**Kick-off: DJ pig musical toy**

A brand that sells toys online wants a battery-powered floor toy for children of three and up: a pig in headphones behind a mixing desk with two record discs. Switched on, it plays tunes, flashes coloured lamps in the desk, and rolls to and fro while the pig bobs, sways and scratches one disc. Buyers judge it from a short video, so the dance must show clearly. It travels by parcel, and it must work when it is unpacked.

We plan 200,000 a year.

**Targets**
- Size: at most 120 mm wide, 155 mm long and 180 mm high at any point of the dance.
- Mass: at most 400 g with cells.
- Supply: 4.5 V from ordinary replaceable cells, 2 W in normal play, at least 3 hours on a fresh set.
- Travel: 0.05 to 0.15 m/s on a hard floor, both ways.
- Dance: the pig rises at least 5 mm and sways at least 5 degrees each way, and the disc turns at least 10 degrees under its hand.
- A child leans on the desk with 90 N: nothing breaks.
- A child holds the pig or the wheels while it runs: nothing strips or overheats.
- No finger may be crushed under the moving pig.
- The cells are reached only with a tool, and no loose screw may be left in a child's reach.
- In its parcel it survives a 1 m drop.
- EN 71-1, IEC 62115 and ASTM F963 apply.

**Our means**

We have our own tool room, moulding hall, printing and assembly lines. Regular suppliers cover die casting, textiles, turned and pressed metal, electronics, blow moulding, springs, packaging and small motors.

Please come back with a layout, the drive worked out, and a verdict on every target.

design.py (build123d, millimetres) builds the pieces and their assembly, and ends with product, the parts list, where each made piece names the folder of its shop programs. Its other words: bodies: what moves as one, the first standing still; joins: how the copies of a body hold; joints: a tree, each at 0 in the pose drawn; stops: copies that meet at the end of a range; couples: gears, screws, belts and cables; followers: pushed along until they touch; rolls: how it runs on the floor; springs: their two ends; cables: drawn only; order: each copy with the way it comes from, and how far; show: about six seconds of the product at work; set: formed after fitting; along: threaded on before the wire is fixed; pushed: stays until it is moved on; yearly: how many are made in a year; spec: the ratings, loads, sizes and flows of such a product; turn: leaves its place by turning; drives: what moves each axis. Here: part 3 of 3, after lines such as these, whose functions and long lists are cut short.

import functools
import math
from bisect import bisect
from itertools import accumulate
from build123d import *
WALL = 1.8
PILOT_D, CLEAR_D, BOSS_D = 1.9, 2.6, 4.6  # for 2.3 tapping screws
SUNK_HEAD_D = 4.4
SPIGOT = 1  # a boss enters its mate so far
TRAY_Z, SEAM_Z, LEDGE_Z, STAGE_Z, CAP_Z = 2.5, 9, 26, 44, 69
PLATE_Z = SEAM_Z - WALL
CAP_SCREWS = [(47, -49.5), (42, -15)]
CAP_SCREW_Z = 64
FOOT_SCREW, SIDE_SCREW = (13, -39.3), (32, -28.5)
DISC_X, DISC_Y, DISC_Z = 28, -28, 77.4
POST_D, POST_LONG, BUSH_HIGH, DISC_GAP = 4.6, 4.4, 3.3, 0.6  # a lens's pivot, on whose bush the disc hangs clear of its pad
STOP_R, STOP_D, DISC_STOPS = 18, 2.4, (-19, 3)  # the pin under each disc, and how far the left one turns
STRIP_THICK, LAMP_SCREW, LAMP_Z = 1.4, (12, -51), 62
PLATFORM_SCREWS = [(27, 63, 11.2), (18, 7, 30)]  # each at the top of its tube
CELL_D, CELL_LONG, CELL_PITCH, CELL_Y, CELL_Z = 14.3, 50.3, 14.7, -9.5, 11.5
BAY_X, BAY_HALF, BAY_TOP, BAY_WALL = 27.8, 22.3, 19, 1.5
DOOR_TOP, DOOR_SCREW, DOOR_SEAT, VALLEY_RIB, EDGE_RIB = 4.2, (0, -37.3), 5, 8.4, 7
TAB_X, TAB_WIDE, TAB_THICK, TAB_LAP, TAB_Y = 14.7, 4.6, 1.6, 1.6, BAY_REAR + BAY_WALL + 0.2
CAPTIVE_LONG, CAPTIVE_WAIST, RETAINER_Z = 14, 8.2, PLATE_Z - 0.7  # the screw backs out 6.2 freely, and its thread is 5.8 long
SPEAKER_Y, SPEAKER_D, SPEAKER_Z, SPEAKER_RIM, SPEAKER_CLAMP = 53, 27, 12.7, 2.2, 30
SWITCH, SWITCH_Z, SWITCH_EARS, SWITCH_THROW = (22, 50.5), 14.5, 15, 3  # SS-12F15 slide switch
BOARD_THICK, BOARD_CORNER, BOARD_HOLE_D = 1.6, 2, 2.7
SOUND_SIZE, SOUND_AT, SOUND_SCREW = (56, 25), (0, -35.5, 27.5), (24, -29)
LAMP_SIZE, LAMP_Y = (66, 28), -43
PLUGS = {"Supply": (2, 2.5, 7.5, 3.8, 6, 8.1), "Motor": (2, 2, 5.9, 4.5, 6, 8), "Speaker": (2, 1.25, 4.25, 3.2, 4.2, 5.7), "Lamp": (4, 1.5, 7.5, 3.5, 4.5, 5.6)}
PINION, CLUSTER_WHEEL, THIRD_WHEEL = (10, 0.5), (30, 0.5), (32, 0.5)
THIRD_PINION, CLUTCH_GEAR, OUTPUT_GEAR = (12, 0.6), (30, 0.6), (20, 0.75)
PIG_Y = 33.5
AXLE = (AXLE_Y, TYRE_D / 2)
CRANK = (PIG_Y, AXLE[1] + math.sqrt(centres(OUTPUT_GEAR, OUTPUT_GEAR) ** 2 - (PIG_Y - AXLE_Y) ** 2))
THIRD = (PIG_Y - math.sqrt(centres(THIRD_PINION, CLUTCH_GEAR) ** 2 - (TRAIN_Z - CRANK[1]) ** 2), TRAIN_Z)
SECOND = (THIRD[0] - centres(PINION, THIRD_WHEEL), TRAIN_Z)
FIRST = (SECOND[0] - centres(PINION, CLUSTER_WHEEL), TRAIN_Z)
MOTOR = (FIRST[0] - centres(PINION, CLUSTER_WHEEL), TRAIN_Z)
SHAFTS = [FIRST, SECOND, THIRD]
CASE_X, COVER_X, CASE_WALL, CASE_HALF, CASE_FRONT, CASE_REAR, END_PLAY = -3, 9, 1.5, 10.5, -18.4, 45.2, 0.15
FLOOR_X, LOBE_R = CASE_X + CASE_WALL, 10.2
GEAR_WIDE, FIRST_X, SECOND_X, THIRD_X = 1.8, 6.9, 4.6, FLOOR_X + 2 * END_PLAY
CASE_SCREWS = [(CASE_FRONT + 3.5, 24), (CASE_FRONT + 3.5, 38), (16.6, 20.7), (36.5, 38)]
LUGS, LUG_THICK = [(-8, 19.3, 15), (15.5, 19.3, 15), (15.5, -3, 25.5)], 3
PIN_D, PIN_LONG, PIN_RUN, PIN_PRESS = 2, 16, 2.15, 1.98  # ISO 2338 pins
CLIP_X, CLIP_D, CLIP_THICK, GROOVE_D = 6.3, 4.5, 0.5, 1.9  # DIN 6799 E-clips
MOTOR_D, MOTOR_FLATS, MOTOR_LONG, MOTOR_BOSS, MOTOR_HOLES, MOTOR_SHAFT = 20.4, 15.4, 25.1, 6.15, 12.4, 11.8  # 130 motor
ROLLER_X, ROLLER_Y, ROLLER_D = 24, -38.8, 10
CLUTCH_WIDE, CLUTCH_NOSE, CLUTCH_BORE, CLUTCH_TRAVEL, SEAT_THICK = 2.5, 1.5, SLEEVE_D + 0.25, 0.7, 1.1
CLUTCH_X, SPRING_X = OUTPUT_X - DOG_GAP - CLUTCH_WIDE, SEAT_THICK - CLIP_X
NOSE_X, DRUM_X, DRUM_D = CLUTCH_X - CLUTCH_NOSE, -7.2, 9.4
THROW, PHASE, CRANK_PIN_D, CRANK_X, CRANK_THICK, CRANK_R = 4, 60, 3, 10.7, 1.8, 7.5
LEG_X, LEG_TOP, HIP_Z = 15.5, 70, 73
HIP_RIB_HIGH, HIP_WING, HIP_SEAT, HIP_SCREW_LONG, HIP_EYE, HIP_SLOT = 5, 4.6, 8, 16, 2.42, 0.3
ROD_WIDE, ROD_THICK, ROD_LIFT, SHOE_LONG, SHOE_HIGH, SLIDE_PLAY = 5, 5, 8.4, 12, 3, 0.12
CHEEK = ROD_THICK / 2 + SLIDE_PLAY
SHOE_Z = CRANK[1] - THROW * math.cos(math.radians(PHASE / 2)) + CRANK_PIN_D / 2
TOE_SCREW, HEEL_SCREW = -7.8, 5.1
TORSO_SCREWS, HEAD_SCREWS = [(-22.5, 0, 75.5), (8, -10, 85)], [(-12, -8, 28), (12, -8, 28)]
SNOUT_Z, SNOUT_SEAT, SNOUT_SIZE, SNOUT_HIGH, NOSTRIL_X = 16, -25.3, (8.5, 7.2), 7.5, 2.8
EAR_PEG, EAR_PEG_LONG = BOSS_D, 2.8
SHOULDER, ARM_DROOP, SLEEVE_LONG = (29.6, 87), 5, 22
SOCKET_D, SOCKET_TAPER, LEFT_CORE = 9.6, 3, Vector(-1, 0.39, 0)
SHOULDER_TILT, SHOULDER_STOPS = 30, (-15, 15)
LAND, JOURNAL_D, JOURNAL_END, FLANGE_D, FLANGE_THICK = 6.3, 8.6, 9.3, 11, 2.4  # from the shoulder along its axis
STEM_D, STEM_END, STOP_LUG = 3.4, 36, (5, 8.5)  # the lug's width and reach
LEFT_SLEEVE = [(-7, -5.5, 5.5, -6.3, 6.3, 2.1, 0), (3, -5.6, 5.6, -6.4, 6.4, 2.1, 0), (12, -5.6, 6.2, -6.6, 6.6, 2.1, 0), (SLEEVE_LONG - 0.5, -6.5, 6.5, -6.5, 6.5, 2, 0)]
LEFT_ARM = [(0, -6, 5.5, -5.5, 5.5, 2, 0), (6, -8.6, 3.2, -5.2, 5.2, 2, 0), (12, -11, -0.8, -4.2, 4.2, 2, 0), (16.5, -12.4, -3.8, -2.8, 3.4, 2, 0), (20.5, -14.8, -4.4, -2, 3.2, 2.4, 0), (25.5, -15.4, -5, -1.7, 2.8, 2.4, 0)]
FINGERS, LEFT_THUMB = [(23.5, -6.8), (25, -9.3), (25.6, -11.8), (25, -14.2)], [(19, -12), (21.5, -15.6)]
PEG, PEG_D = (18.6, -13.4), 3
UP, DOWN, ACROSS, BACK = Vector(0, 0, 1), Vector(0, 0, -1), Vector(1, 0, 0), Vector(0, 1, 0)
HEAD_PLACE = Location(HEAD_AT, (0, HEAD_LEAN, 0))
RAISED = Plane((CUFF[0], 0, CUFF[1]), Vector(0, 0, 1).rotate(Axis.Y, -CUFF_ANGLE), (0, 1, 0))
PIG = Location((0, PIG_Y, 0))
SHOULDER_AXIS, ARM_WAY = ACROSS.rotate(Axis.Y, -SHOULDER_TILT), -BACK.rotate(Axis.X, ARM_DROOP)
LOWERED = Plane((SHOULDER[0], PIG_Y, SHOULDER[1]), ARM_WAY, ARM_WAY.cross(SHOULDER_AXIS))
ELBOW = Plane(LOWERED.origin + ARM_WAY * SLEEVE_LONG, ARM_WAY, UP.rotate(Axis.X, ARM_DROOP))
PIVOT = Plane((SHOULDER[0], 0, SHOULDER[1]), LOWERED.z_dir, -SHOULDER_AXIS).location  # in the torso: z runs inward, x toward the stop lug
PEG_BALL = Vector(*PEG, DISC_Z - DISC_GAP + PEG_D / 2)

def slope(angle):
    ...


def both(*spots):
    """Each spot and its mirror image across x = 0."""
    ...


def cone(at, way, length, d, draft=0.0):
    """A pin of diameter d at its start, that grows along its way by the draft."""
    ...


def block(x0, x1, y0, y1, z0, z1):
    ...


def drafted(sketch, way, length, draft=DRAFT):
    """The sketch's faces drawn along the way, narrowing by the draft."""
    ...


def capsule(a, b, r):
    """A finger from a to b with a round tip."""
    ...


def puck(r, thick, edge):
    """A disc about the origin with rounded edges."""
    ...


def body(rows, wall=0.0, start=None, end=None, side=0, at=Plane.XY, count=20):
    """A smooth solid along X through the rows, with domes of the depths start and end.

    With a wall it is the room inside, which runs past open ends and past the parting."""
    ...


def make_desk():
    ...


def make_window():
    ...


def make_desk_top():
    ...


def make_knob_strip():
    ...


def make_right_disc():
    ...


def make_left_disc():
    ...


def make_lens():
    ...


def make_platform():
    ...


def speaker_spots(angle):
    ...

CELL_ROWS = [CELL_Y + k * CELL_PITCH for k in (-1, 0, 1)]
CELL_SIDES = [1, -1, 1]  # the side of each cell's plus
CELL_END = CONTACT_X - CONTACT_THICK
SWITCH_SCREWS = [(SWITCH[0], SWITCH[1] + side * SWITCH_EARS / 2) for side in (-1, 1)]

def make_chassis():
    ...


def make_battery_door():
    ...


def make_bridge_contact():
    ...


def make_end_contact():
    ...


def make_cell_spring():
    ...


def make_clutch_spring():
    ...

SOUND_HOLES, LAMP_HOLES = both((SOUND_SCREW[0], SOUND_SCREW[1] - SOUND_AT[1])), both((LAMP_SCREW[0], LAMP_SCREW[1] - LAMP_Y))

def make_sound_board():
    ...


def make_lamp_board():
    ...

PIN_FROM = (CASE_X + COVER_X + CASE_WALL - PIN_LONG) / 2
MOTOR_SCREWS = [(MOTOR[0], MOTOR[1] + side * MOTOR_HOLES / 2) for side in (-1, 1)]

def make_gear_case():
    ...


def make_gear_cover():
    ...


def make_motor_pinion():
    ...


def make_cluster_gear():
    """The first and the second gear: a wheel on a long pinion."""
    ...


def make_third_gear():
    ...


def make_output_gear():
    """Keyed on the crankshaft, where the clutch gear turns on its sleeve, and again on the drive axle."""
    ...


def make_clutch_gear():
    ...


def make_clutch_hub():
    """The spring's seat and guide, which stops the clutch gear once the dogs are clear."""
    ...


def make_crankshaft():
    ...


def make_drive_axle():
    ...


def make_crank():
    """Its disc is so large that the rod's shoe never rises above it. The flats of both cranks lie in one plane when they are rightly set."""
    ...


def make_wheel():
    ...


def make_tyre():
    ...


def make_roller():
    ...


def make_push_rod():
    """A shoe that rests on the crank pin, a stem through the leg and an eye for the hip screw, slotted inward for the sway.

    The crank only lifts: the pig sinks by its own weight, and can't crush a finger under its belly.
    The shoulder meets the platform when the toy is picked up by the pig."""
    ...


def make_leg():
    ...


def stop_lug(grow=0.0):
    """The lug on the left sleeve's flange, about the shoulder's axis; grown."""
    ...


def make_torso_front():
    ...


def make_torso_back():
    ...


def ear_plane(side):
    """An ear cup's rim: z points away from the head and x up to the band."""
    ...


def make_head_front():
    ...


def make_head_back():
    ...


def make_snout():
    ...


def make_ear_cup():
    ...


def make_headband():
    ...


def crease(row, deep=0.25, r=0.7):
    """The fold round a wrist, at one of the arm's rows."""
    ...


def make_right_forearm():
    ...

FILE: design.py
def elbow_key(play=0.0):
    """The key on the left forearm's spigot, or with play its groove."""
    return block(0, -3 - play, 0, SOCKET_D / 2 + 0.5 + play, -0.8 - play, 0.8 + play)


def sleeve_core(grow=0.0):
    deep = SLEEVE_LONG + 3
    socket = cone((SLEEVE_LONG - deep - grow, 0, 0), ACROSS, 45, SOCKET_D - 2 * deep * slope(SOCKET_TAPER) + 2 * grow, SOCKET_TAPER)
    return socket + LOWERED.location.inverse() * ELBOW.location * elbow_key(0.05 + grow)


JOURNAL = LOWERED.location.inverse() * PIG * PIVOT  # the shoulder's axis in the sleeve


def make_left_sleeve():
    flange, r = JOURNAL_END + 0.2, JOURNAL_D / 2
    with BuildPart() as journal:  # thrust collar, journal, flange with the stop lug, and a long stem that keeps the arm from wobbling
        with BuildSketch(Plane.XZ):
            Polygon((0, 0), (r + 0.7, 0), (r + 0.7, LAND - 0.15), (r, LAND - 0.15), (r, flange), (FLANGE_D / 2, flange), (FLANGE_D / 2, flange + FLANGE_THICK), (2, flange + FLANGE_THICK + 0.3),
                    (STEM_D / 2, STEM_END - 4), (STEM_D / 2, STEM_END), (0, STEM_END), align=None)
        revolve(axis=Axis.Z)
        add(stop_lug())
        with BuildSketch(Plane.YZ.offset(-FLANGE_D / 2)) as pocket:  # cored from below
            with Locations((0, (LAND + flange) / 2)):
                RectangleRounded(3.4, flange - LAND + 1.4, 0.8)
        add(drafted(pocket.sketch, ACROSS, FLANGE_D / 2 + r - 2), mode=Mode.SUBTRACT)
    with BuildPart() as sleeve:
        add(body(LEFT_SLEEVE, start=6, count=16))
        add([Plane((SLEEVE_LONG - 1.1, 0, 0), BACK, ACROSS).location * puck(7.4, 2.2, 1), JOURNAL * journal.part])
        add(sleeve_core(), mode=Mode.SUBTRACT)
    return sleeve.part


def left_arm_core(grow=0.0):
    return cone(Vector(18.7, -8.3, 0) - LEFT_CORE * grow, LEFT_CORE, 50, 2.5 + 2 * grow, 3.3)


def make_left_forearm():
    ball = ELBOW.to_local_coords(PEG_BALL)
    with BuildPart() as arm:
        add(body(LEFT_ARM, end=3, count=16))
        add(crease(LEFT_ARM[3]), mode=Mode.SUBTRACT)
        add([capsule((x - 5, y + 1, 0), (x, y, 0), 1.65) for x, y in FINGERS])
        add([capsule((*LEFT_THUMB[0], 0), (*LEFT_THUMB[1], 0), 1.55), capsule((ball.X, ball.Y, 0), ball, PEG_D / 2)])
        add([cone((0, 0, 0), -ACROSS, 7, SOCKET_D - 0.06, -SOCKET_TAPER), elbow_key()])  # spigot
        split(bisect_by=Plane((-4, 0, 0), z_dir=LEFT_CORE), keep=Keep.BOTTOM)
        add(left_arm_core(), mode=Mode.SUBTRACT)
    return arm.part


# ---------------------------------------------------------------- bought parts


def screw(d, long, head_d, head_high, point=True, flange=0, waist=0):
    with BuildPart() as part:
        with BuildSketch(Plane.XZ):
            with BuildLine():
                tip = [(0.25, -long), (d / 2, 0.8 * d - long)] if point else [(d / 2, -long)]
                rim = [(flange / 2, 0), (flange / 2, 0.5), (head_d / 2, 0.5)] if flange else [(head_d / 2, 0)]
                neck = [(d / 2, -waist), (0.37 * d, -waist), (0.37 * d, 0)] if waist else [(d / 2, 0)]
                Polyline((head_d * 0.32, head_high), (0, head_high), (0, -long), *tip, *neck, *rim, (head_d / 2, head_high * 0.55))
                TangentArc((head_d / 2, head_high * 0.55), (head_d * 0.32, head_high), tangent=(0, 1))
            make_face()
        revolve(axis=Axis.Z)
        with BuildSketch(Plane.XY.offset(head_high)):
            Rectangle(d, 0.5)
            Rectangle(0.5, d)
        extrude(amount=-head_high * 0.6, mode=Mode.SUBTRACT)
    return part.part


def make_short_screw():
    return screw(2.3, 6, 4.4, 1.9)


def make_long_screw():
    return screw(2.3, 8, 4.4, 1.9)


def make_washer_screw():
    return screw(2.3, 6, 4.4, 1.9, flange=7)


def make_captive_screw():
    return screw(2.3, CAPTIVE_LONG, 4.4, 1.9, waist=CAPTIVE_WAIST)


def make_hip_screw():
    return screw(2.3, HIP_SCREW_LONG, 4.4, 1.9)


def make_motor_screw():
    return screw(2, 4, 4, 1.6, point=False)


def make_sunk_screw():
    with BuildPart() as part:
        with BuildSketch(Plane.XZ):
            Polygon((0, 0), (0, -8), (0.25, -8), (1.15, -6.2), (1.15, 1.15 - SUNK_HEAD_D / 2), (SUNK_HEAD_D / 2, 0), align=None)
        revolve(axis=Axis.Z)
        with BuildSketch():
            Rectangle(2.3, 0.5)
            Rectangle(0.5, 2.3)
        extrude(amount=-0.8, mode=Mode.SUBTRACT)
    return part.part


def make_pin():
    with BuildPart() as pin:
        Cylinder(PIN_D / 2, PIN_LONG, align=(Align.CENTER, Align.CENTER, Align.MIN))
        chamfer(pin.edges().filter_by(GeomType.CIRCLE), 0.2)
    return pin.part


def make_clip():
    with BuildPart() as clip:
        with BuildSketch():
            Circle(CLIP_D / 2)
            Circle(GROOVE_D / 2, mode=Mode.SUBTRACT)
            Polygon((0, -0.82), (0.5, -0.82), (CLIP_D / 2, -1), (CLIP_D / 2, 1), (0.5, 0.82), (0, 0.82), align=None, mode=Mode.SUBTRACT)
        extrude(amount=CLIP_THICK)
    return clip.part


def washer(outer, bore):
    with BuildPart() as ring:
        with BuildSketch():
            Circle(outer / 2)
            Circle(bore / 2, mode=Mode.SUBTRACT)
        extrude(amount=0.5)
    return ring.part


def make_lock_washer():
    return washer(4.4, 2.1)


def make_retainer():
    return washer(4, 1.8)


def make_motor():
    with BuildPart() as motor:
        with BuildSketch():
            Circle(MOTOR_D / 2)
            Rectangle(MOTOR_FLATS, MOTOR_D, mode=Mode.INTERSECT)
        extrude(amount=-MOTOR_LONG)
        add([cone((0, 0, 0), UP, 1.6, MOTOR_BOSS), cone((0, 0, -MOTOR_LONG), DOWN, 2.1, MOTOR_BOSS)])
        add([block(-1, 1, y - 0.2, y + 0.2, -MOTOR_LONG, -MOTOR_LONG - 2) for y in (-7.6, 7.6)])
        add([cone((0, 0, 2), DOWN, MOTOR_LONG + 2, PIN_D + 0.06), *[cone((0, side * MOTOR_HOLES / 2, 0), DOWN, 2.5, 2) for side in (-1, 1)]], mode=Mode.SUBTRACT)
    return motor.part


def make_motor_shaft():
    with BuildPart() as shaft:
        with BuildSketch(Plane.XY.offset(0.05 - MOTOR_LONG)):
            Circle(PIN_D / 2)
        extrude(amount=MOTOR_LONG + MOTOR_SHAFT - 0.05)
    return shaft.part


def make_cell():
    with BuildPart() as cell:
        r, top = CELL_D / 2, CELL_LONG - 1.2
        with BuildSketch(Plane.XZ):
            Polygon((0, 0), (r - 0.4, 0), (r, 0.5), (r, top - 0.5), (r - 0.4, top), (2.55, top), (2.55, CELL_LONG), (0, CELL_LONG), align=None)
        revolve(axis=Axis.Z)
    return cell.part


def make_speaker():
    r = SPEAKER_D / 2
    with BuildPart() as speaker:
        with BuildSketch(Plane.XZ):
            Polygon((0, 1.4), (r - 2, 0.8), (r - 1.5, 0), (r, 0), (r, SPEAKER_RIM), (r - 2, SPEAKER_RIM), (7, 3.6), (7, 5.5), (0, 5.5), align=None)
        revolve(axis=Axis.Z)
    return speaker.part


def make_switch():
    with BuildPart() as switch:
        with BuildSketch():
            Rectangle(5.8, SWITCH_EARS + 4.5)
            with GridLocations(0, SWITCH_EARS, 1, 2):
                Circle(1.2, mode=Mode.SUBTRACT)
        extrude(amount=0.4)
        add(block(-2.9, 2.9, -5.2, 5.2, 0, 5))
        add([block(-0.8, 0.8, y - 0.2, y + 0.2, 5, 8) for y in (-3, 0, 3)])
        add([block(-1.55, 1.55, -1.5 - SWITCH_THROW / 2, 1.5 + SWITCH_THROW / 2, 0, 1), block(-2.25, 2.25, -2.5 - SWITCH_THROW / 2, 2.5 + SWITCH_THROW / 2, 0.6, 3)], mode=Mode.SUBTRACT)
    return switch.part


def make_switch_slider():
    with BuildPart() as slider:
        add(block(-2.2, 2.2, -2.5, 2.5, 0.65, 2.95))
        add(block(-1.5, 1.5, -1.5, 1.5, -10, 0.65))
    return slider.part


def make_socket(job):
    """A header; the slot in its wall keys the plug."""
    _, _, long, wide, high, _ = PLUGS[job]
    with BuildPart() as header:
        add(block(-long / 2, long / 2, -wide / 2, wide / 2, 0, high))
        add([block(0.5 - long / 2, long / 2 - 0.5, 0.5 - wide / 2, wide / 2 - 0.5, 1.5, high), block(-0.6, 0.6, -wide / 2, 0, 1.5, high)], mode=Mode.SUBTRACT)
    return header.part


def make_plug(job):
    _, _, long, wide, high, mated = PLUGS[job]
    x, y = long / 2 - 0.485, wide / 2 - 0.485
    with BuildPart() as housing:
        add([block(-x, x, -y, y, 1.5, high + 0.1), block(0.05 - long / 2, long / 2 - 0.05, -wide / 2, wide / 2, high + 0.1, mated), block(-0.5, 0.5, -wide / 2, 0, 2, high + 0.1)])
    return housing.part


# ---------------------------------------------------------------- places

PORTS = {"Supply": (15.5, 8.5), "Motor": (-15.5, 8.5), "Speaker": (-24.5, 0.3), "Lamp": (4, 8.5)}  # on the sound board
LAMP_INLET = (PORTS["Lamp"][0], 10)  # under the lamp board
SOUND_TOP = Location(Vector(SOUND_AT) + UP * BOARD_THICK)
LAMP_UNDER = Location((LAMP_INLET[0], LAMP_Y + LAMP_INLET[1], LAMP_Z - BOARD_THICK), (180, 0, 0))
FACE = PIG * HEAD_PLACE


def across(spot, x=0.0, turn=0.0, side=1):
    """The place of a gearbox piece on the shaft at (y, z); side -1 turns it end for end."""
    return Plane.YZ.location * Location((*spot, x), (0, 0, turn)) * Location((0, 0, 0), (90 - 90 * side, 0, 0))


def facing(at, way):
    return Plane(at, z_dir=way).location


def meshed(a, gear_a, turn_a, b, gear_b):
    """The turn at which gear b lies in mesh with gear a."""
    line = math.degrees(math.atan2(b[1] - a[1], b[0] - a[0]))
    return line + 180 + 180 / gear_b[0] - (turn_a - line) * gear_a[0] / gear_b[0]


AXLE_TURN = meshed(CRANK, OUTPUT_GEAR, 0, AXLE, OUTPUT_GEAR)
THIRD_TURN = meshed(CRANK, CLUTCH_GEAR, 0, THIRD, THIRD_PINION)
SECOND_TURN = meshed(THIRD, THIRD_WHEEL, THIRD_TURN, SECOND, PINION)
FIRST_TURN = meshed(SECOND, CLUSTER_WHEEL, SECOND_TURN, FIRST, PINION)
MOTOR_TURN = meshed(FIRST, CLUSTER_WHEEL, FIRST_TURN, MOTOR, PINION)


def contact_place(side, y):
    return Plane((side * CELL_END, y, BAY_TOP), (0, side, 0), (side, 0, 0)).location


if __name__ == "__main__":
    lens, leg, ear_cup, cell, cell_spring = make_lens(), make_leg(), make_ear_cup(), make_cell(), make_cell_spring()
    bridge, terminal, crank, wheel, tyre, roller, pin = make_bridge_contact(), make_end_contact(), make_crank(), make_wheel(), make_tyre(), make_roller(), make_pin()
    short_screw, long_screw, washer_screw, motor_screw = make_short_screw(), make_long_screw(), make_washer_screw(), make_motor_screw()
    sunk_screw, hip_screw, lock_washer, clip = make_sunk_screw(), make_hip_screw(), make_lock_washer(), make_clip()
    push_rod, cluster_gear, output_gear, lamp_socket, lamp_plug = make_push_rod(), make_cluster_gear(), make_output_gear(), make_socket("Lamp"), make_plug("Lamp")
    ports = {job: SOUND_TOP * Location(spot) for job, spot in PORTS.items()}
    assembly = Compound(children=[
        Location() * make_chassis(),  # Chassis-1
        Location() * make_battery_door(),  # Battery door-1
        Location() * make_platform(),  # Platform-1
        Location() * make_desk(),  # Desk-1
        Location() * make_window(),  # Window-1
        Location() * make_desk_top(),  # Desk top-1
        Location() * make_knob_strip(),  # Knob strip-1
        Location((-DISC_X, DISC_Y, DISC_Z)) * make_right_disc(),  # Right disc-1
        Location((DISC_X, DISC_Y, DISC_Z)) * make_left_disc(),  # Left disc-1
        *[Location(spot) * lens for spot in both((DISC_X, DISC_Y, DISC_Z))],  # Lens
        *[Location(spot) * leg for spot in both((LEG_X, PIG_Y, STAGE_Z))],  # Leg
        PIG * make_torso_front(),  # Torso front-1
        PIG * make_torso_back(),  # Torso back-1
        FACE * make_head_front(),  # Head front-1
        FACE * make_head_back(),  # Head back-1
        FACE * Location((0, SNOUT_SEAT, SNOUT_Z), (90, 0, 0)) * make_snout(),  # Snout-1
        FACE * make_headband(),  # Headband-1
        *[FACE * ear_plane(side).location * ear_cup for side in (-1, 1)],  # Ear cup
        PIG * RAISED.location * make_right_forearm(),  # Right forearm-1
        LOWERED.location * make_left_sleeve(),  # Left sleeve-1
        ELBOW.location * make_left_forearm(),  # Left forearm-1
        *[Location((side * LEG_X, PIG_Y, SHOE_Z), (0, 0, 90 - 90 * side)) * push_rod for side in (-1, 1)],  # Push rod
        across((0, 0)) * make_gear_case(),  # Gear case-1
        across((0, 0)) * make_gear_cover(),  # Gear cover-1
        across(MOTOR, CASE_X) * make_motor(),  # Motor-1
        across(MOTOR, CASE_X) * make_motor_shaft(),  # Motor shaft-1
        across(MOTOR, turn=MOTOR_TURN) * make_motor_pinion(),  # Motor pinion-1
        *[across(*place) * cluster_gear for place in ((FIRST, FIRST_X, FIRST_TURN), (SECOND, SECOND_X, SECOND_TURN))],  # Cluster gear
        across(THIRD, turn=THIRD_TURN) * make_third_gear(),  # Third gear-1
        *[across(spot, PIN_FROM) * pin for spot in SHAFTS],  # Gear pin
        *[across(spot, turn=turn) * output_gear for spot, turn in ((CRANK, 0), (AXLE, AXLE_TURN))],  # Output gear
        across(CRANK) * make_crankshaft(),  # Crankshaft-1
        *[across(CRANK, turn=270 + side * PHASE / 2, side=side) * crank for side in (-1, 1)],  # Crank
        across(CRANK) * make_clutch_gear(),  # Clutch gear-1
        across(CRANK, SPRING_X) * make_clutch_spring(),  # Clutch spring-1
        across(CRANK) * make_clutch_hub(),  # Clutch hub-1
        *[across(CRANK, side * CLIP_X, side=side) * clip for side in (-1, 1)],  # Clip
        across(AXLE, turn=AXLE_TURN) * make_drive_axle(),  # Drive axle-1
        *[across(AXLE, turn=AXLE_TURN, side=side) * wheel for side in (-1, 1)],  # Wheel
        *[across(AXLE, side=side) * tyre for side in (-1, 1)],  # Tyre
        *[across((ROLLER_Y, ROLLER_D / 2), side * ROLLER_X) * roller for side in (-1, 1)],  # Roller
        *[contact_place(side, CELL_Y - side * CELL_PITCH / 2) * bridge for side in (-1, 1)],  # Bridge contact
        *[contact_place(side, CELL_Y + side * CELL_PITCH) * terminal for side in (-1, 1)],  # End contact
        *[facing((-side * CELL_END, y, CELL_Z), ACROSS * side) * cell_spring for side, y in zip(CELL_SIDES, CELL_ROWS)],  # Cell spring
        *[facing((side * (CELL_END - CELL_LONG), y, CELL_Z), ACROSS * side) * cell for side, y in zip(CELL_SIDES, CELL_ROWS)],  # Cell
        Location((0, SPEAKER_Y, SPEAKER_Z)) * make_speaker(),  # Speaker-1
        Location((*SWITCH, SWITCH_Z)) * make_switch(),  # Switch-1
        Location((SWITCH[0], SWITCH[1] - SWITCH_THROW / 2, SWITCH_Z)) * make_switch_slider(),  # Switch slider-1
        Location(SOUND_AT) * make_sound_board(),  # Sound board-1
        Location((0, LAMP_Y, LAMP_Z - BOARD_THICK)) * make_lamp_board(),  # Lamp board-1
        ports["Supply"] * make_socket("Supply"),  # Supply socket-1
        ports["Supply"] * make_plug("Supply"),  # Supply plug-1
        ports["Motor"] * make_socket("Motor"),  # Motor socket-1
        ports["Motor"] * make_plug("Motor"),  # Motor plug-1
        ports["Speaker"] * make_socket("Speaker"),  # Speaker socket-1
        ports["Speaker"] * make_plug("Speaker"),  # Speaker plug-1
        *[place * lamp_socket for place in (ports["Lamp"], LAMP_UNDER)],  # Lamp socket
        *[place * lamp_plug for place in (ports["Lamp"], LAMP_UNDER)],  # Lamp plug
        *[across(spot, FLOOR_X) * lock_washer for spot in MOTOR_SCREWS],  # Lock washer
        *[across(spot, FLOOR_X + 0.5) * motor_screw for spot in MOTOR_SCREWS],  # Motor screw
        *[across(spot, COVER_X + CASE_WALL) * long_screw for spot in CASE_SCREWS],  # Cover screw
        *[Location((x, y, z + LUG_THICK)) * long_screw for x, y, z in LUGS],  # Gearbox screw
        *[Location((*spot, SPEAKER_Z + SPEAKER_RIM)) * washer_screw for spot in speaker_spots(SPEAKER_CLAMP)],  # Speaker screw
        *[Location((*spot, SWITCH_Z + 0.4)) * short_screw for spot in SWITCH_SCREWS],  # Switch screw
        *[SOUND_TOP * Location(spot) * long_screw for spot in SOUND_HOLES],  # Board screw
        *[facing((*spot, LAMP_Z - BOARD_THICK), DOWN) * long_screw for spot in both(LAMP_SCREW)],  # Lamp screw
        *[facing(spot, DOWN) * washer_screw for spot in both((DISC_X, DISC_Y, DISC_Z - POST_LONG))],  # Disc screw
        *[facing(spot, DOWN) * long_screw for y in (TOE_SCREW, HEEL_SCREW) for spot in both((LEG_X, PIG_Y + y, STAGE_Z - WALL))],  # Leg screw
        *[facing((x, y, z - WALL), DOWN) * long_screw for x, y, z in both(*PLATFORM_SCREWS)],  # Platform screw
        *[facing((*spot, PLATE_Z), DOWN) * long_screw for spot in both(FOOT_SCREW)],  # Desk screw
        *[facing((*spot, PLATE_Z + 0.1), DOWN) * sunk_screw for spot in both(SIDE_SCREW)],  # Side screw
        *[facing((*spot, CAP_SCREW_Z), DOWN) * long_screw for spot in both(*CAP_SCREWS)],  # Top screw
        *[PIG * facing((x, y + SPIGOT + WALL, z), BACK) * long_screw for x, y, z in TORSO_SCREWS],  # Torso screw
        *[PIG * facing(spot, BACK) * hip_screw for spot in both((LEG_X, HIP_SEAT, HIP_Z))],  # Hip screw
        *[FACE * facing((x, y + SPIGOT + WALL, z), BACK) * long_screw for x, y, z in HEAD_SCREWS],  # Head screw
        *[FACE * ear_plane(side).location * facing((0, 0, -EAR_PEG_LONG), DOWN) * washer_screw for side in (-1, 1)],  # Ear screw
        facing((*DOOR_SCREW, DOOR_SEAT), DOWN) * make_captive_screw(),  # Door screw-1
        Location((*DOOR_SCREW, RETAINER_Z)) * make_retainer(),  # Retainer-1
    ])

# ---------------------------------------------------------------- product

GREY, GREEN, SKIN, PINK, BLACK, WHITE, SMOKE = "#77706f plastic", "#2f6f62 plastic", "#f2c6b2 plastic", "#f08f9c plastic", "#1d1a1b plastic", "#ece8dc plastic", "#4a403c clear plastic"
ACETAL = "acetal (POM)"

MADE = {
    "Chassis": ("ABS", GREY), "Battery door": ("ABS", GREY), "Platform": ("ABS", GREY), "Desk": ("ABS", GREY), "Desk top": ("ABS", GREY),
    "Window": ("ABS", SMOKE), "Knob strip": ("ABS", SMOKE), "Lens": ("ABS", SMOKE), "Right disc": ("ABS", BLACK), "Left disc": ("ABS", BLACK),
    "Leg": ("ABS", SKIN), "Head front": ("ABS", SKIN), "Head back": ("ABS", SKIN), "Right forearm": ("ABS", SKIN), "Left forearm": ("ABS", SKIN), "Snout": ("ABS", PINK),
    "Torso front": ("ABS", GREEN), "Torso back": ("ABS", GREEN), "Left sleeve": ("ABS", GREEN), "Headband": ("ABS", GREEN), "Ear cup": ("ABS", GREEN),
    "Gear case": ("ABS", WHITE), "Gear cover": ("ABS", WHITE), "Motor pinion": (ACETAL, WHITE), "Cluster gear": (ACETAL, WHITE), "Third gear": (ACETAL, WHITE),
    "Clutch gear": (ACETAL, WHITE), "Clutch hub": (ACETAL, WHITE), "Output gear": (ACETAL, WHITE), "Crank": (ACETAL, WHITE), "Push rod": (ACETAL, WHITE),
    "Wheel": (ACETAL, GREY), "Roller": (ACETAL, GREY), "Tyre": ("TPE", "black rubber"),
    "Crankshaft": ("steel C45", "nickel"), "Drive axle": ("steel C45", "nickel"),
    "Bridge contact": ("steel DC01", "nickel"), "End contact": ("steel DC01", "nickel"), "Cell spring": ("spring steel", "nickel"), "Clutch spring": ("stainless steel 304", "stainless steel"),
    "Sound board": ("FR4", "green"), "Lamp board": ("FR4", "green"),
}
SET_AFTER_FITTING = ("Bridge contact", "End contact")


def tapping(kind, long, grams, plain=0.0):
    """A plated 2.3 tapping screw whose thread begins after the plain length."""
    return {"bought": f"{kind} tapping screw 2.3 x {long}", "material": "steel", "finish": "nickel", "grams": grams, "threads": [{"male": True, "d": 2.3, "pitch": -1, "from": [0, 0, -plain], "to": [0, 0, -long]}]}


MOTOR_NAME = "brushed motor, size 130, 4.5 V 0.9 W, 6000 rpm at 0.6 mN m, 2.4 mN m stalled, with a knurled shaft and a PTC against stalling"
SWITCH_NAME = "slide switch of the SS-12F15 pattern, 10 mm knob, 30 V 1 A"
PLUG_NAMES = {"Supply": ("JST B2B-EH-A", "JST EHR-2", 3), "Motor": ("JST B2B-PH-K", "JST PHR-2", 2), "Speaker": ("Molex PicoBlade 53047-0210", "Molex PicoBlade 51021-0200", 1), "Lamp": ("JST B4B-ZR", "JST ZHR-4", 1)}
BOUGHT = {
    "Motor": {"bought": MOTOR_NAME, "material": "steel", "finish": "zinc steel", "grams": 23,
              "threads": [{"male": False, "d": 2, "pitch": 0.4, "from": [0, side * MOTOR_HOLES / 2, 0], "to": [0, side * MOTOR_HOLES / 2, -2.5]} for side in (-1, 1)]},
    "Motor shaft": {"bought": MOTOR_NAME, "material": "steel", "finish": "steel", "grams": 1},
    "Switch": {"bought": SWITCH_NAME, "material": "steel", "finish": "nickel", "grams": 1},
    "Switch slider": {"bought": SWITCH_NAME, "material": "PA6", "finish": BLACK, "grams": 0.2},
    "Speaker": {"bought": "speaker 27 mm, 32 ohm 0.5 W", "material": "steel", "finish": "zinc steel", "grams": 6},
    "Cell": {"bought": "CELL AA", "grams": 23},
    **{f"{job} {part}": {"bought": f"{name} {kind}, {PLUGS[job][0]} poles, {amps} A", "material": "PA6", "finish": WHITE, "grams": 0.15}
       for job, (*names, amps) in PLUG_NAMES.items() for name, part, kind in zip(names, ("socket", "plug"), ("header", "plug"))},
    "Gear pin": {"bought": "ISO2338 2x16"}, "Clip": {"bought": "DIN6799 1.9"},
    "Lock washer": {"bought": "spring lock washer DIN 127 B 2", "material": "spring steel", "finish": "zinc steel", "grams": 0.03},
    "Retainer": {"bought": "nylon screw-retaining washer 1.8 x 4 x 0.5", "material": "PA6", "finish": WHITE, "grams": 0.006, "flexible": True},
    "Motor screw": {"bought": "ISO7045 M2x4"}, "Switch screw": {"bought": "TAPPING 2.3x6"}, "Side screw": tapping("countersunk", 8, 0.2, 1.1),
    "Door screw": tapping("captive waisted", CAPTIVE_LONG, 0.45, CAPTIVE_WAIST), "Hip screw": tapping("plain-shank", HIP_SCREW_LONG, 0.6, HIP_SEAT + CHEEK),
    **{name + " screw": tapping("washer-head", 6, 0.4) for name in ("Speaker", "Disc", "Ear")},
    **{name + " screw": {"bought": "TAPPING 2.3x8"} for name in ("Cover", "Gearbox", "Board", "Lamp", "Leg", "Platform", "Desk", "Top", "Torso", "Head")},
}


def copies(name, count):
    return [f"{name}-{k + 1}" for k in range(count)]


def shaft(name, spot, x=0.0):
    return {"name": name, "type": "hinge", "on": "frame", "moves": name, "at": [x, *spot], "axis": [1, 0, 0]}


def wire(colour, *points):
    """A 28 AWG lead through the points."""
    spots = [Vector(p) for p in points]
    ways = [(spots[min(k + 1, len(spots) - 1)] - spots[max(k - 1, 0)]).normalized() for k in range(len(spots))]
    return {"d": 0.9, "finish": colour + " plastic", "through": [["frame", list(p), list(way)] for p, way in zip(spots, ways)]}


def plug_top(job, pole):
    """Where a lead leaves its plug on the sound board; the pole is counted in half pitches from the middle."""
    return PORTS[job][0] + pole * PLUGS[job][1] / 2, SOUND_AT[1] + PORTS[job][1], SOUND_AT[2] + BOARD_THICK + PLUGS[job][5]


def into(job, pole):
    """The last points of a lead that arches over into its plug."""
    x, y, z = plug_top(job, pole)
    return [(x, y + 7, z + 1.5), (x, y + 3.5, z + 4.2), (x, y + 0.3, z + 2), (x, y, z)]


def lamp_lead(pole):
    """A lead between the boards, in a loop that is long enough to lift the desk top off."""
    (x, y, z), rise, end = plug_top("Lamp", pole), -pole / 2, LAMP_Y + LAMP_INLET[1]
    loop = [(14, -27, 46), (26, -27, 46.5), (33, -32, 46.5), (26, -38, 46), (15, -37, 45.5)]
    return [(x, y, z), (x + 0.3, y, 40), (x + 3, y, 44.5 + rise), *[(a, b, c + rise) for a, b, c in loop], (x + 3, end - 1.5, 46.3 - pole / 6), (x + 0.3, end - 0.2, 50), (x, end, LAMP_Z - BOARD_THICK - PLUGS["Lamp"][5])]


TAG_X, TAG_Z = CELL_END + 1.9, BAY_TOP + 2.3
MOTOR_TAG_X, SWITCH_TAG_Z = CASE_X - MOTOR_LONG - 1.2, SWITCH_Z + 7.3
ROD_RANGE = [LEG_TOP + BOSS_D / 2 - HIP_Z, ROD_LIFT]
EAR_WAYS = {name: (HEAD_PLACE * ear_plane(side).location).z_axis.direction for name, side in (("right ear", -1), ("left ear", 1))}

product = {
    "name": "DJ pig musical toy",
    "yearly": 200000,
    "pieces": {**{name: {"folder": name.lower().replace(" ", "_"), "material": material, "finish": finish, **({"set": True} if name in SET_AFTER_FITTING else {})} for name, (material, finish) in MADE.items()}, **BOUGHT},
    "bodies": {
        "frame": ["Chassis-1"],
        "rotor": ["Motor shaft-1", "Motor pinion-1"],
        "first gear": ["Cluster gear-1"],
        "second gear": ["Cluster gear-2"],
        "third gear": ["Third gear-1"],
        "crank": ["Crankshaft-1", "Output gear-1", "Clutch hub-1", "Clutch spring-1", *copies("Clip", 2), *copies("Crank", 2)],
        # The clutch gear turns on its sleeve while the clutch slips; here it goes round with the crank
        "clutch": ["Clutch gear-1"],
        "drive axle": ["Drive axle-1", "Output gear-2", *copies("Wheel", 2), *copies("Tyre", 2)],
        "right roller": ["Roller-1"],
        "left roller": ["Roller-2"],
        "right rod": ["Push rod-1"],
        "left rod": ["Push rod-2"],
        "pig": ["Torso front-1", "Torso back-1", "Head front-1", "Head back-1", "Snout-1", "Headband-1", "Right forearm-1", *copies("Ear cup", 2), *copies("Hip screw", 2), *copies("Torso screw", 2), *copies("Head screw", 2), *copies("Ear screw", 2)],
        "left arm": ["Left sleeve-1", "Left forearm-1"],
        "disc": ["Left disc-1", "Lens-2", "Disc screw-2"],
        "slider": ["Switch slider-1"],
    },
    "joins": [
        ["Motor pinion-1", "Motor shaft-1", "press"],
        *[[name, "Crankshaft-1", "press"] for name in copies("Crank", 2)],
        *[[name, "Drive axle-1", "press"] for name in copies("Wheel", 2)],
        # The tyres are stretched over their knurled rims
        *[[tyre, wheel, "press"] for tyre, wheel in zip(copies("Tyre", 2), copies("Wheel", 2))],
        # The contacts' tags are bent over, not upset
        *[[name, "Chassis-1", "stake"] for name in copies("Bridge contact", 2) + copies("End contact", 2)],
        *[[spring, plate, "solder"] for spring, plate in zip(copies("Cell spring", 3), ["End contact-1", "Bridge contact-2", "Bridge contact-1"])],
        *[[f"{job} socket-1", "Sound board-1", "solder"] for job in PORTS], ["Lamp socket-2", "Lamp board-1", "solder"],
        # The plugs hold by their friction locks and pull out by hand
        *[[f"{job} plug-1", f"{job} socket-1", "press"] for job in PORTS], ["Lamp plug-2", "Lamp socket-2", "press"],
        ["Window-1", "Desk-1", "glue"], ["Knob strip-1", "Desk top-1", "glue"], ["Lens-1", "Right disc-1", "glue"], ["Lens-2", "Left disc-1", "glue"], ["Snout-1", "Head front-1", "glue"],
        *[[name, "Headband-1", "glue"] for name in copies("Ear cup", 2)],
        ["Left forearm-1", "Left sleeve-1", "glue"], ["Right forearm-1", "Torso front-1", "glue"], ["Right forearm-1", "Torso back-1", "glue"],
    ],
    "joints": [
        shaft("crank", CRANK), shaft("drive axle", AXLE), shaft("third gear", THIRD), shaft("second gear", SECOND), shaft("first gear", FIRST), shaft("rotor", MOTOR),
        shaft("right roller", (ROLLER_Y, ROLLER_D / 2), -ROLLER_X), shaft("left roller", (ROLLER_Y, ROLLER_D / 2), ROLLER_X),
        {"name": "clutch", "type": "slide", "on": "crank", "moves": "clutch", "at": [CLUTCH_X, *CRANK], "axis": [-1, 0, 0], "range": [0, CLUTCH_TRAVEL]},
        {"name": "bob", "type": "slide", "on": "frame", "moves": "right rod", "at": [-LEG_X, PIG_Y, STAGE_Z], "axis": [0, 0, 1], "range": ROD_RANGE},
        {"name": "left rod", "type": "slide", "on": "frame", "moves": "left rod", "at": [LEG_X, PIG_Y, STAGE_Z], "axis": [0, 0, 1], "range": ROD_RANGE},
        {"name": "sway", "type": "hinge", "on": "right rod", "moves": "pig", "at": [-LEG_X, PIG_Y, HIP_Z], "axis": [0, 1, 0], "range": [-8, 8]},
        {"name": "shoulder", "type": "hinge", "on": "pig", "moves": "left arm", "at": list(LOWERED.origin - SHOULDER_AXIS * (LAND + JOURNAL_END) / 2), "axis": list(SHOULDER_AXIS), "range": list(SHOULDER_STOPS)},
        {"name": "disc", "type": "hinge", "on": "frame", "moves": "disc", "at": [DISC_X, DISC_Y, DISC_Z - 2], "axis": [0, 0, 1], "range": list(DISC_STOPS)},
        {"name": "switch", "type": "slide", "on": "frame", "moves": "slider", "at": [*SWITCH, SWITCH_Z], "axis": [0, 1, 0], "range": [0, SWITCH_THROW]},
    ],
    "stops": [
        *[{"joint": "switch", "at": at, "between": ["Switch slider-1", "Switch-1"]} for at in (0, SWITCH_THROW)],
        *[{"joint": joint, "at": ROD_LIFT, "between": [rod, "Platform-1"]} for joint, rod in zip(("bob", "left rod"), copies("Push rod", 2))],
        {"joint": "clutch", "at": 0, "between": ["Clutch gear-1", "Output gear-1"]}, {"joint": "clutch", "at": CLUTCH_TRAVEL, "between": ["Clutch gear-1", "Clutch hub-1"]},
        *[{"joint": "shoulder", "at": at, "between": ["Left sleeve-1", half]} for at, half in zip(SHOULDER_STOPS, ("Torso back-1", "Torso front-1"))],
        *[{"joint": "disc", "at": at, "between": ["Left disc-1", "Desk top-1"]} for at in DISC_STOPS],
    ],
    "springs": [{"copy": "Clutch spring-1", "from": ["crank", [SPRING_X, *CRANK]], "to": ["clutch", [NOSE_X, *CRANK]]}],
    # Weight keeps the rods on their cranks, the torso on the left rod and the hand on the desk
    "followers": [
        {"joint": "bob", "between": ["Push rod-1", "Crank-1"], "toward": -1},
        {"joint": "left rod", "between": ["Push rod-2", "Crank-2"], "toward": -1},
        {"joint": "sway", "between": ["Torso front-1", "Push rod-2"], "toward": 1},
        {"joint": "shoulder", "between": ["Left forearm-1", "Desk top-1"], "toward": 1},
        {"joint": "disc", "between": ["Left disc-1", "Left forearm-1"], "pushed": True},
    ],
    # Teeth, dogs, pins, bearings and crank pins are greased with silicone grease
    "couples": [
        {"follows": "drive axle", "drive": "crank", "ratio": -1, "between": ["Output gear-2", "Output gear-1"]},
        {"follows": "third gear", "drive": "crank", "ratio": -CLUTCH_GEAR[0] / THIRD_PINION[0], "between": ["Third gear-1", "Clutch gear-1"]},
        {"follows": "second gear", "drive": "third gear", "ratio": -THIRD_WHEEL[0] / PINION[0], "between": ["Cluster gear-2", "Third gear-1"]},
        {"follows": "first gear", "drive": "second gear", "ratio": -CLUSTER_WHEEL[0] / PINION[0], "between": ["Cluster gear-1", "Cluster gear-2"]},
        {"follows": "rotor", "drive": "first gear", "ratio": -CLUSTER_WHEEL[0] / PINION[0], "between": ["Motor pinion-1", "Cluster gear-1"]},
    ],
    # 0.6 mN m running and 2.4 mN m stalled, through 72:1 at 60%; the peak is the clutch gear's, and the clutch slips before it is reached
    "drives": [{"joint": "crank", "by": ["Motor-1", "Motor shaft-1"], "rated": 0.025, "peak": 0.1, "speed": 500, "brake": False}],
    "rolls": {"along": [0, -1, 0], "driven_by": "drive axle", "wheels": [["drive axle", *copies("Tyre", 2)], ["right roller", "Roller-1"], ["left roller", "Roller-2"]]},
    # Supply: 4.5 V from three AA cells, 0.4 A running and 0.85 A at most with the motor stalled (0.55 A); the sound board makes 3.3 V, 20 mA from it for its logic.
    # Plus runs from the rear end contact through the slide switch, which stops everything, to J1 of the sound board and its resettable fuse; minus runs straight to J1.
    # The motor hangs on one H-bridge at J2, the speaker on another at J3, and the lamp board on the fused plus and three transistors at J4.
    # The controller lets the motor run down for 0.3 s before it reverses, so that the bridge is never shorted.
    # There is no brake, encoder, sensor or fan, and no lead crosses a moving joint.
    "cables": [
        wire("red", (TAG_X, CELL_ROWS[2], TAG_Z), (29.8, 10, 21.6), (30, 16, 20.5), (30, 28, 20.5), (30, 41, 20.5), (27, 48.5, 21.2), (SWITCH[0] + 0.9, SWITCH[1], SWITCH_TAG_Z)),
        wire("red", (SWITCH[0] + 0.9, SWITCH[1] - 3, SWITCH_TAG_Z), (26.5, 46, 22.3), (29.3, 41.5, 22.5), (29.4, 28, 22.5), (29.3, 13, 22.9), (26.5, 6, 24.3), (25, -9, 28), (19, -16.5, 34), *into("Supply", 1)),
        wire("black", (-TAG_X, CELL_ROWS[0], TAG_Z), (-26.5, -22.5, 23), (-20, -22, 22.8), (-5, -21, 23), (8, -21, 23.5), (13.5, -19, 27), (14.2, -18, 33), *into("Supply", -1)),
        wire("yellow", (MOTOR_TAG_X, MOTOR[0] - 1.1, MOTOR[1] + 7.6), (MOTOR_TAG_X, -15, 38), (-26, -19, 36), (-20, -18.5, 35.5), *into("Motor", -1)),
        wire("blue", (MOTOR_TAG_X, MOTOR[0] - 1.1, MOTOR[1] - 7.6), (MOTOR_TAG_X, -14, 25), (-26, -18.5, 28), (-16, -18.5, 33), *into("Motor", 1)),
        *[wire("white", (-9, SPEAKER_Y + pole, SPEAKER_Z + 3.6), (-22, 50 + pole, 17 + pole * 0.6), (-29.2, 44.5, 17 + pole * 0.6), (-30, 34, 17 + pole * 0.6), (-30.2, 0, 17 + pole * 0.6), (-30.2, -11, 19.5 + pole * 0.6),
               (-29.8, -18, 22.5 + pole * 0.6), (-28.5 + pole * 0.6, -22, 30), *into("Speaker", pole)) for pole in (-1, 1)],
        *[wire(colour, *lamp_lead(pole)) for pole, colour in zip((-3, -1, 1, 3), ("white", "red", "green", "blue"))],
    ],
    "order": [
        *[{"group": name, "steps": [{"put": [plate]}, {"put": [spring], "from": [side, 0, 0], "travel": 10}]}
          for name, plate, spring, side in (("minus contact", "End contact-1", "Cell spring-1", 1), ("front bridge", "Bridge contact-2", "Cell spring-2", -1), ("rear bridge", "Bridge contact-1", "Cell spring-3", 1))],
        {"group": "motor", "steps": [{"put": ["Motor-1", "Motor shaft-1"]}, {"put": ["Motor pinion-1"], "from": [1, 0, 0], "travel": 15}]},
        # The clutch is closed on its shaft between two clips, so that its spring loads neither case nor cover
        {"group": "crankshaft", "steps": [
            {"put": ["Crankshaft-1"]}, {"put": ["Clip-2"], "from": [0, -1, 0], "travel": 6},
            *[{"put": [name], "from": [-1, 0, 0], "travel": 25} for name in ("Output gear-1", "Clutch gear-1", "Clutch spring-1", "Clutch hub-1")],
            {"put": ["Clip-1"], "from": [0, -1, 0], "travel": 8}]},
        {"group": "right wheel", "steps": [{"put": ["Wheel-1"]}, {"put": ["Tyre-1"], "from": [-1, 0, 0], "travel": 10}, {"put": ["Drive axle-1"], "from": [1, 0, 0], "travel": 12}]},
        {"group": "left wheel", "steps": [{"put": ["Wheel-2"]}, {"put": ["Tyre-2"], "from": [1, 0, 0], "travel": 10}]},
        {"group": "gearbox", "steps": [
            {"put": ["Gear case-1"]},
            {"put": ["@motor"], "from": [-1, 0, 0], "travel": 30},
            *[{"put": names, "from": [1, 0, 0], "travel": 30} for names in (copies("Lock washer", 2), copies("Motor screw", 2), copies("Gear pin", 3), ["Third gear-1"], ["Cluster gear-2"], ["Cluster gear-1"], ["@crankshaft"])],
            *[{"put": [name], "from": [-1, 0, 0], "travel": 45} for name in ("Crank-1", "@right wheel")],
            *[{"put": names, "from": [1, 0, 0], "travel": 30} for names in (["Output gear-2"], ["Gear cover-1"], copies("Cover screw", 4), ["Crank-2"], ["@left wheel"])]]},
        {"group": "chassis", "steps": [
            {"put": ["Chassis-1"]},
            *[{"put": [name], "from": [0, 0, -1], "travel": 30} for name in ("@minus contact", "@front bridge", "@rear bridge", "End contact-2")],
            *[{"put": names, "from": [0, 0, 1], "travel": 40} for names in (["Speaker-1"], ["Switch-1", "Switch slider-1"], copies("Speaker screw", 2) + copies("Switch screw", 2), ["@gearbox"], copies("Gearbox screw", 3))]]},
        # The platform lies upside down until the chassis is screwed to it, so that the rods hang in it by their shoulders
        {"put": ["Platform-1"]},
        {"put": copies("Leg", 2), "from": [0, 0, 1], "travel": 15},
        *[{"put": names, "from": [0, 0, -1], "travel": 75} for names in (copies("Leg screw", 4), copies("Push rod", 2), ["@chassis"], copies("Platform screw", 4))],
        {"put": copies("Roller", 2), "from": [0, 0, 1], "travel": 30},
        {"group": "desk", "steps": [{"put": ["Desk-1"]}, {"put": ["Window-1"], "from": [0, 0, 1], "travel": 65}]},
        {"put": ["@desk"], "from": [0, 0, 1], "travel": 75},
        {"put": copies("Desk screw", 2) + copies("Side screw", 2), "from": [0, 0, -1], "travel": 20},
        {"group": "sound board", "steps": [{"put": ["Sound board-1"]}, {"put": [f"{job} socket-1" for job in PORTS], "from": [0, 0, 1], "travel": 10}]},
        {"put": ["@sound board"], "from": [0, 0, 1], "travel": 50},
        {"put": copies("Board screw", 2) + [f"{job} plug-1" for job in PORTS], "from": [0, 0, 1], "travel": 50},
        *[{"group": name, "steps": [{"put": [ring]}, {"put": [lens], "from": [0, 0, 1], "travel": 12}]} for name, ring, lens in (("right disc", "Right disc-1", "Lens-1"), ("left disc", "Left disc-1", "Lens-2"))],
        {"group": "lamp board", "steps": [{"put": ["Lamp board-1"]}, {"put": ["Lamp socket-2"], "from": [0, 0, -1], "travel": 10}]},
        {"group": "desk top", "steps": [
            {"put": ["Desk top-1"]}, {"put": ["@right disc"], "from": [0, 0, 1], "travel": 15}, {"put": ["@left disc"], "from": [0, 0, 1], "travel": 15},
            *[{"put": names, "from": [0, 0, -1], "travel": 25} for names in (copies("Disc screw", 2), ["Knob strip-1"], ["@lamp board"], copies("Lamp screw", 2), ["Lamp plug-2"])]]},
        {"put": ["@desk top"], "from": [0, 0, 1], "travel": 30},
        {"put": copies("Top screw", 4), "from": [0, 0, -1], "travel": 30},
        *[{"group": name, "steps": [{"put": [f"Ear cup-{k + 1}"]}, {"put": [f"Ear screw-{k + 1}"], "from": list(-way), "travel": 10}]} for k, (name, way) in enumerate(EAR_WAYS.items())],
        {"group": "headphones", "steps": [{"put": ["Headband-1"]}, *[{"put": ["@" + name], "from": list(way), "travel": 20} for name, way in EAR_WAYS.items()]]},
        {"group": "head", "steps": [
            {"put": ["Head front-1"]}, {"put": ["Snout-1"], "from": [0, -1, 0], "travel": 12},
            *[{"put": names, "from": [0, 1, 0], "travel": 40} for names in (["@headphones"], ["Head back-1"], copies("Head screw", 2))]]},
        {"group": "left arm", "steps": [{"put": ["Left sleeve-1"]}, {"put": ["Left forearm-1"], "from": list(LOWERED.x_dir), "travel": 12}]},
        # The pig is closed on the bench, its front half lying open side up, and then lowered over the rods
        {"group": "pig", "steps": [
            {"put": ["Torso front-1"]}, {"put": ["Right forearm-1"], "from": [0, 1, 0], "travel": 15}, {"put": ["@left arm"], "path": [[0, 6, 0], [45, 0, 0]]},
            *[{"put": names, "from": [0, 1, 0], "travel": 45} for names in (["@head"], ["Torso back-1"], copies("Torso screw", 2))]]},
        {"put": ["@pig"], "from": [0, 0, 1], "travel": 40},
        {"put": copies("Hip screw", 2), "from": [0, 1, 0], "travel": 40},
        {"put": copies("Cell", 3), "from": [0, 0, -1], "travel": 25},
        {"group": "door", "steps": [{"put": ["Battery door-1"]}, {"put": ["Retainer-1"], "from": [0, 0, 1], "travel": 5}]},
        {"put": ["@door"], "turn": {"at": [0, TAB_Y, DOOR_TOP], "axis": [1, 0, 0], "angle": 12}, "path": [[0, -2, -0.4], [0, 0, -12]]},
        {"put": ["Door screw-1"], "from": [0, 0, -1], "travel": 20},
    ],
    "show": [{"light": True, "seconds": 0.3}, {"move": {"crank": -1440}, "seconds": 2.9, "steady": True}, {"light": True, "seconds": 0.3}, {"move": {"crank": 0}, "seconds": 2.9, "steady": True}],
    # Load: a child who leans on the desk.
    "spec": {"size": [105, 130, 150], "grams": 335, "volts": 4.5, "watts": 2, "loads": [{"on": "Desk top-1", "newtons": 90, "way": [0, 0, -1]}]},
}
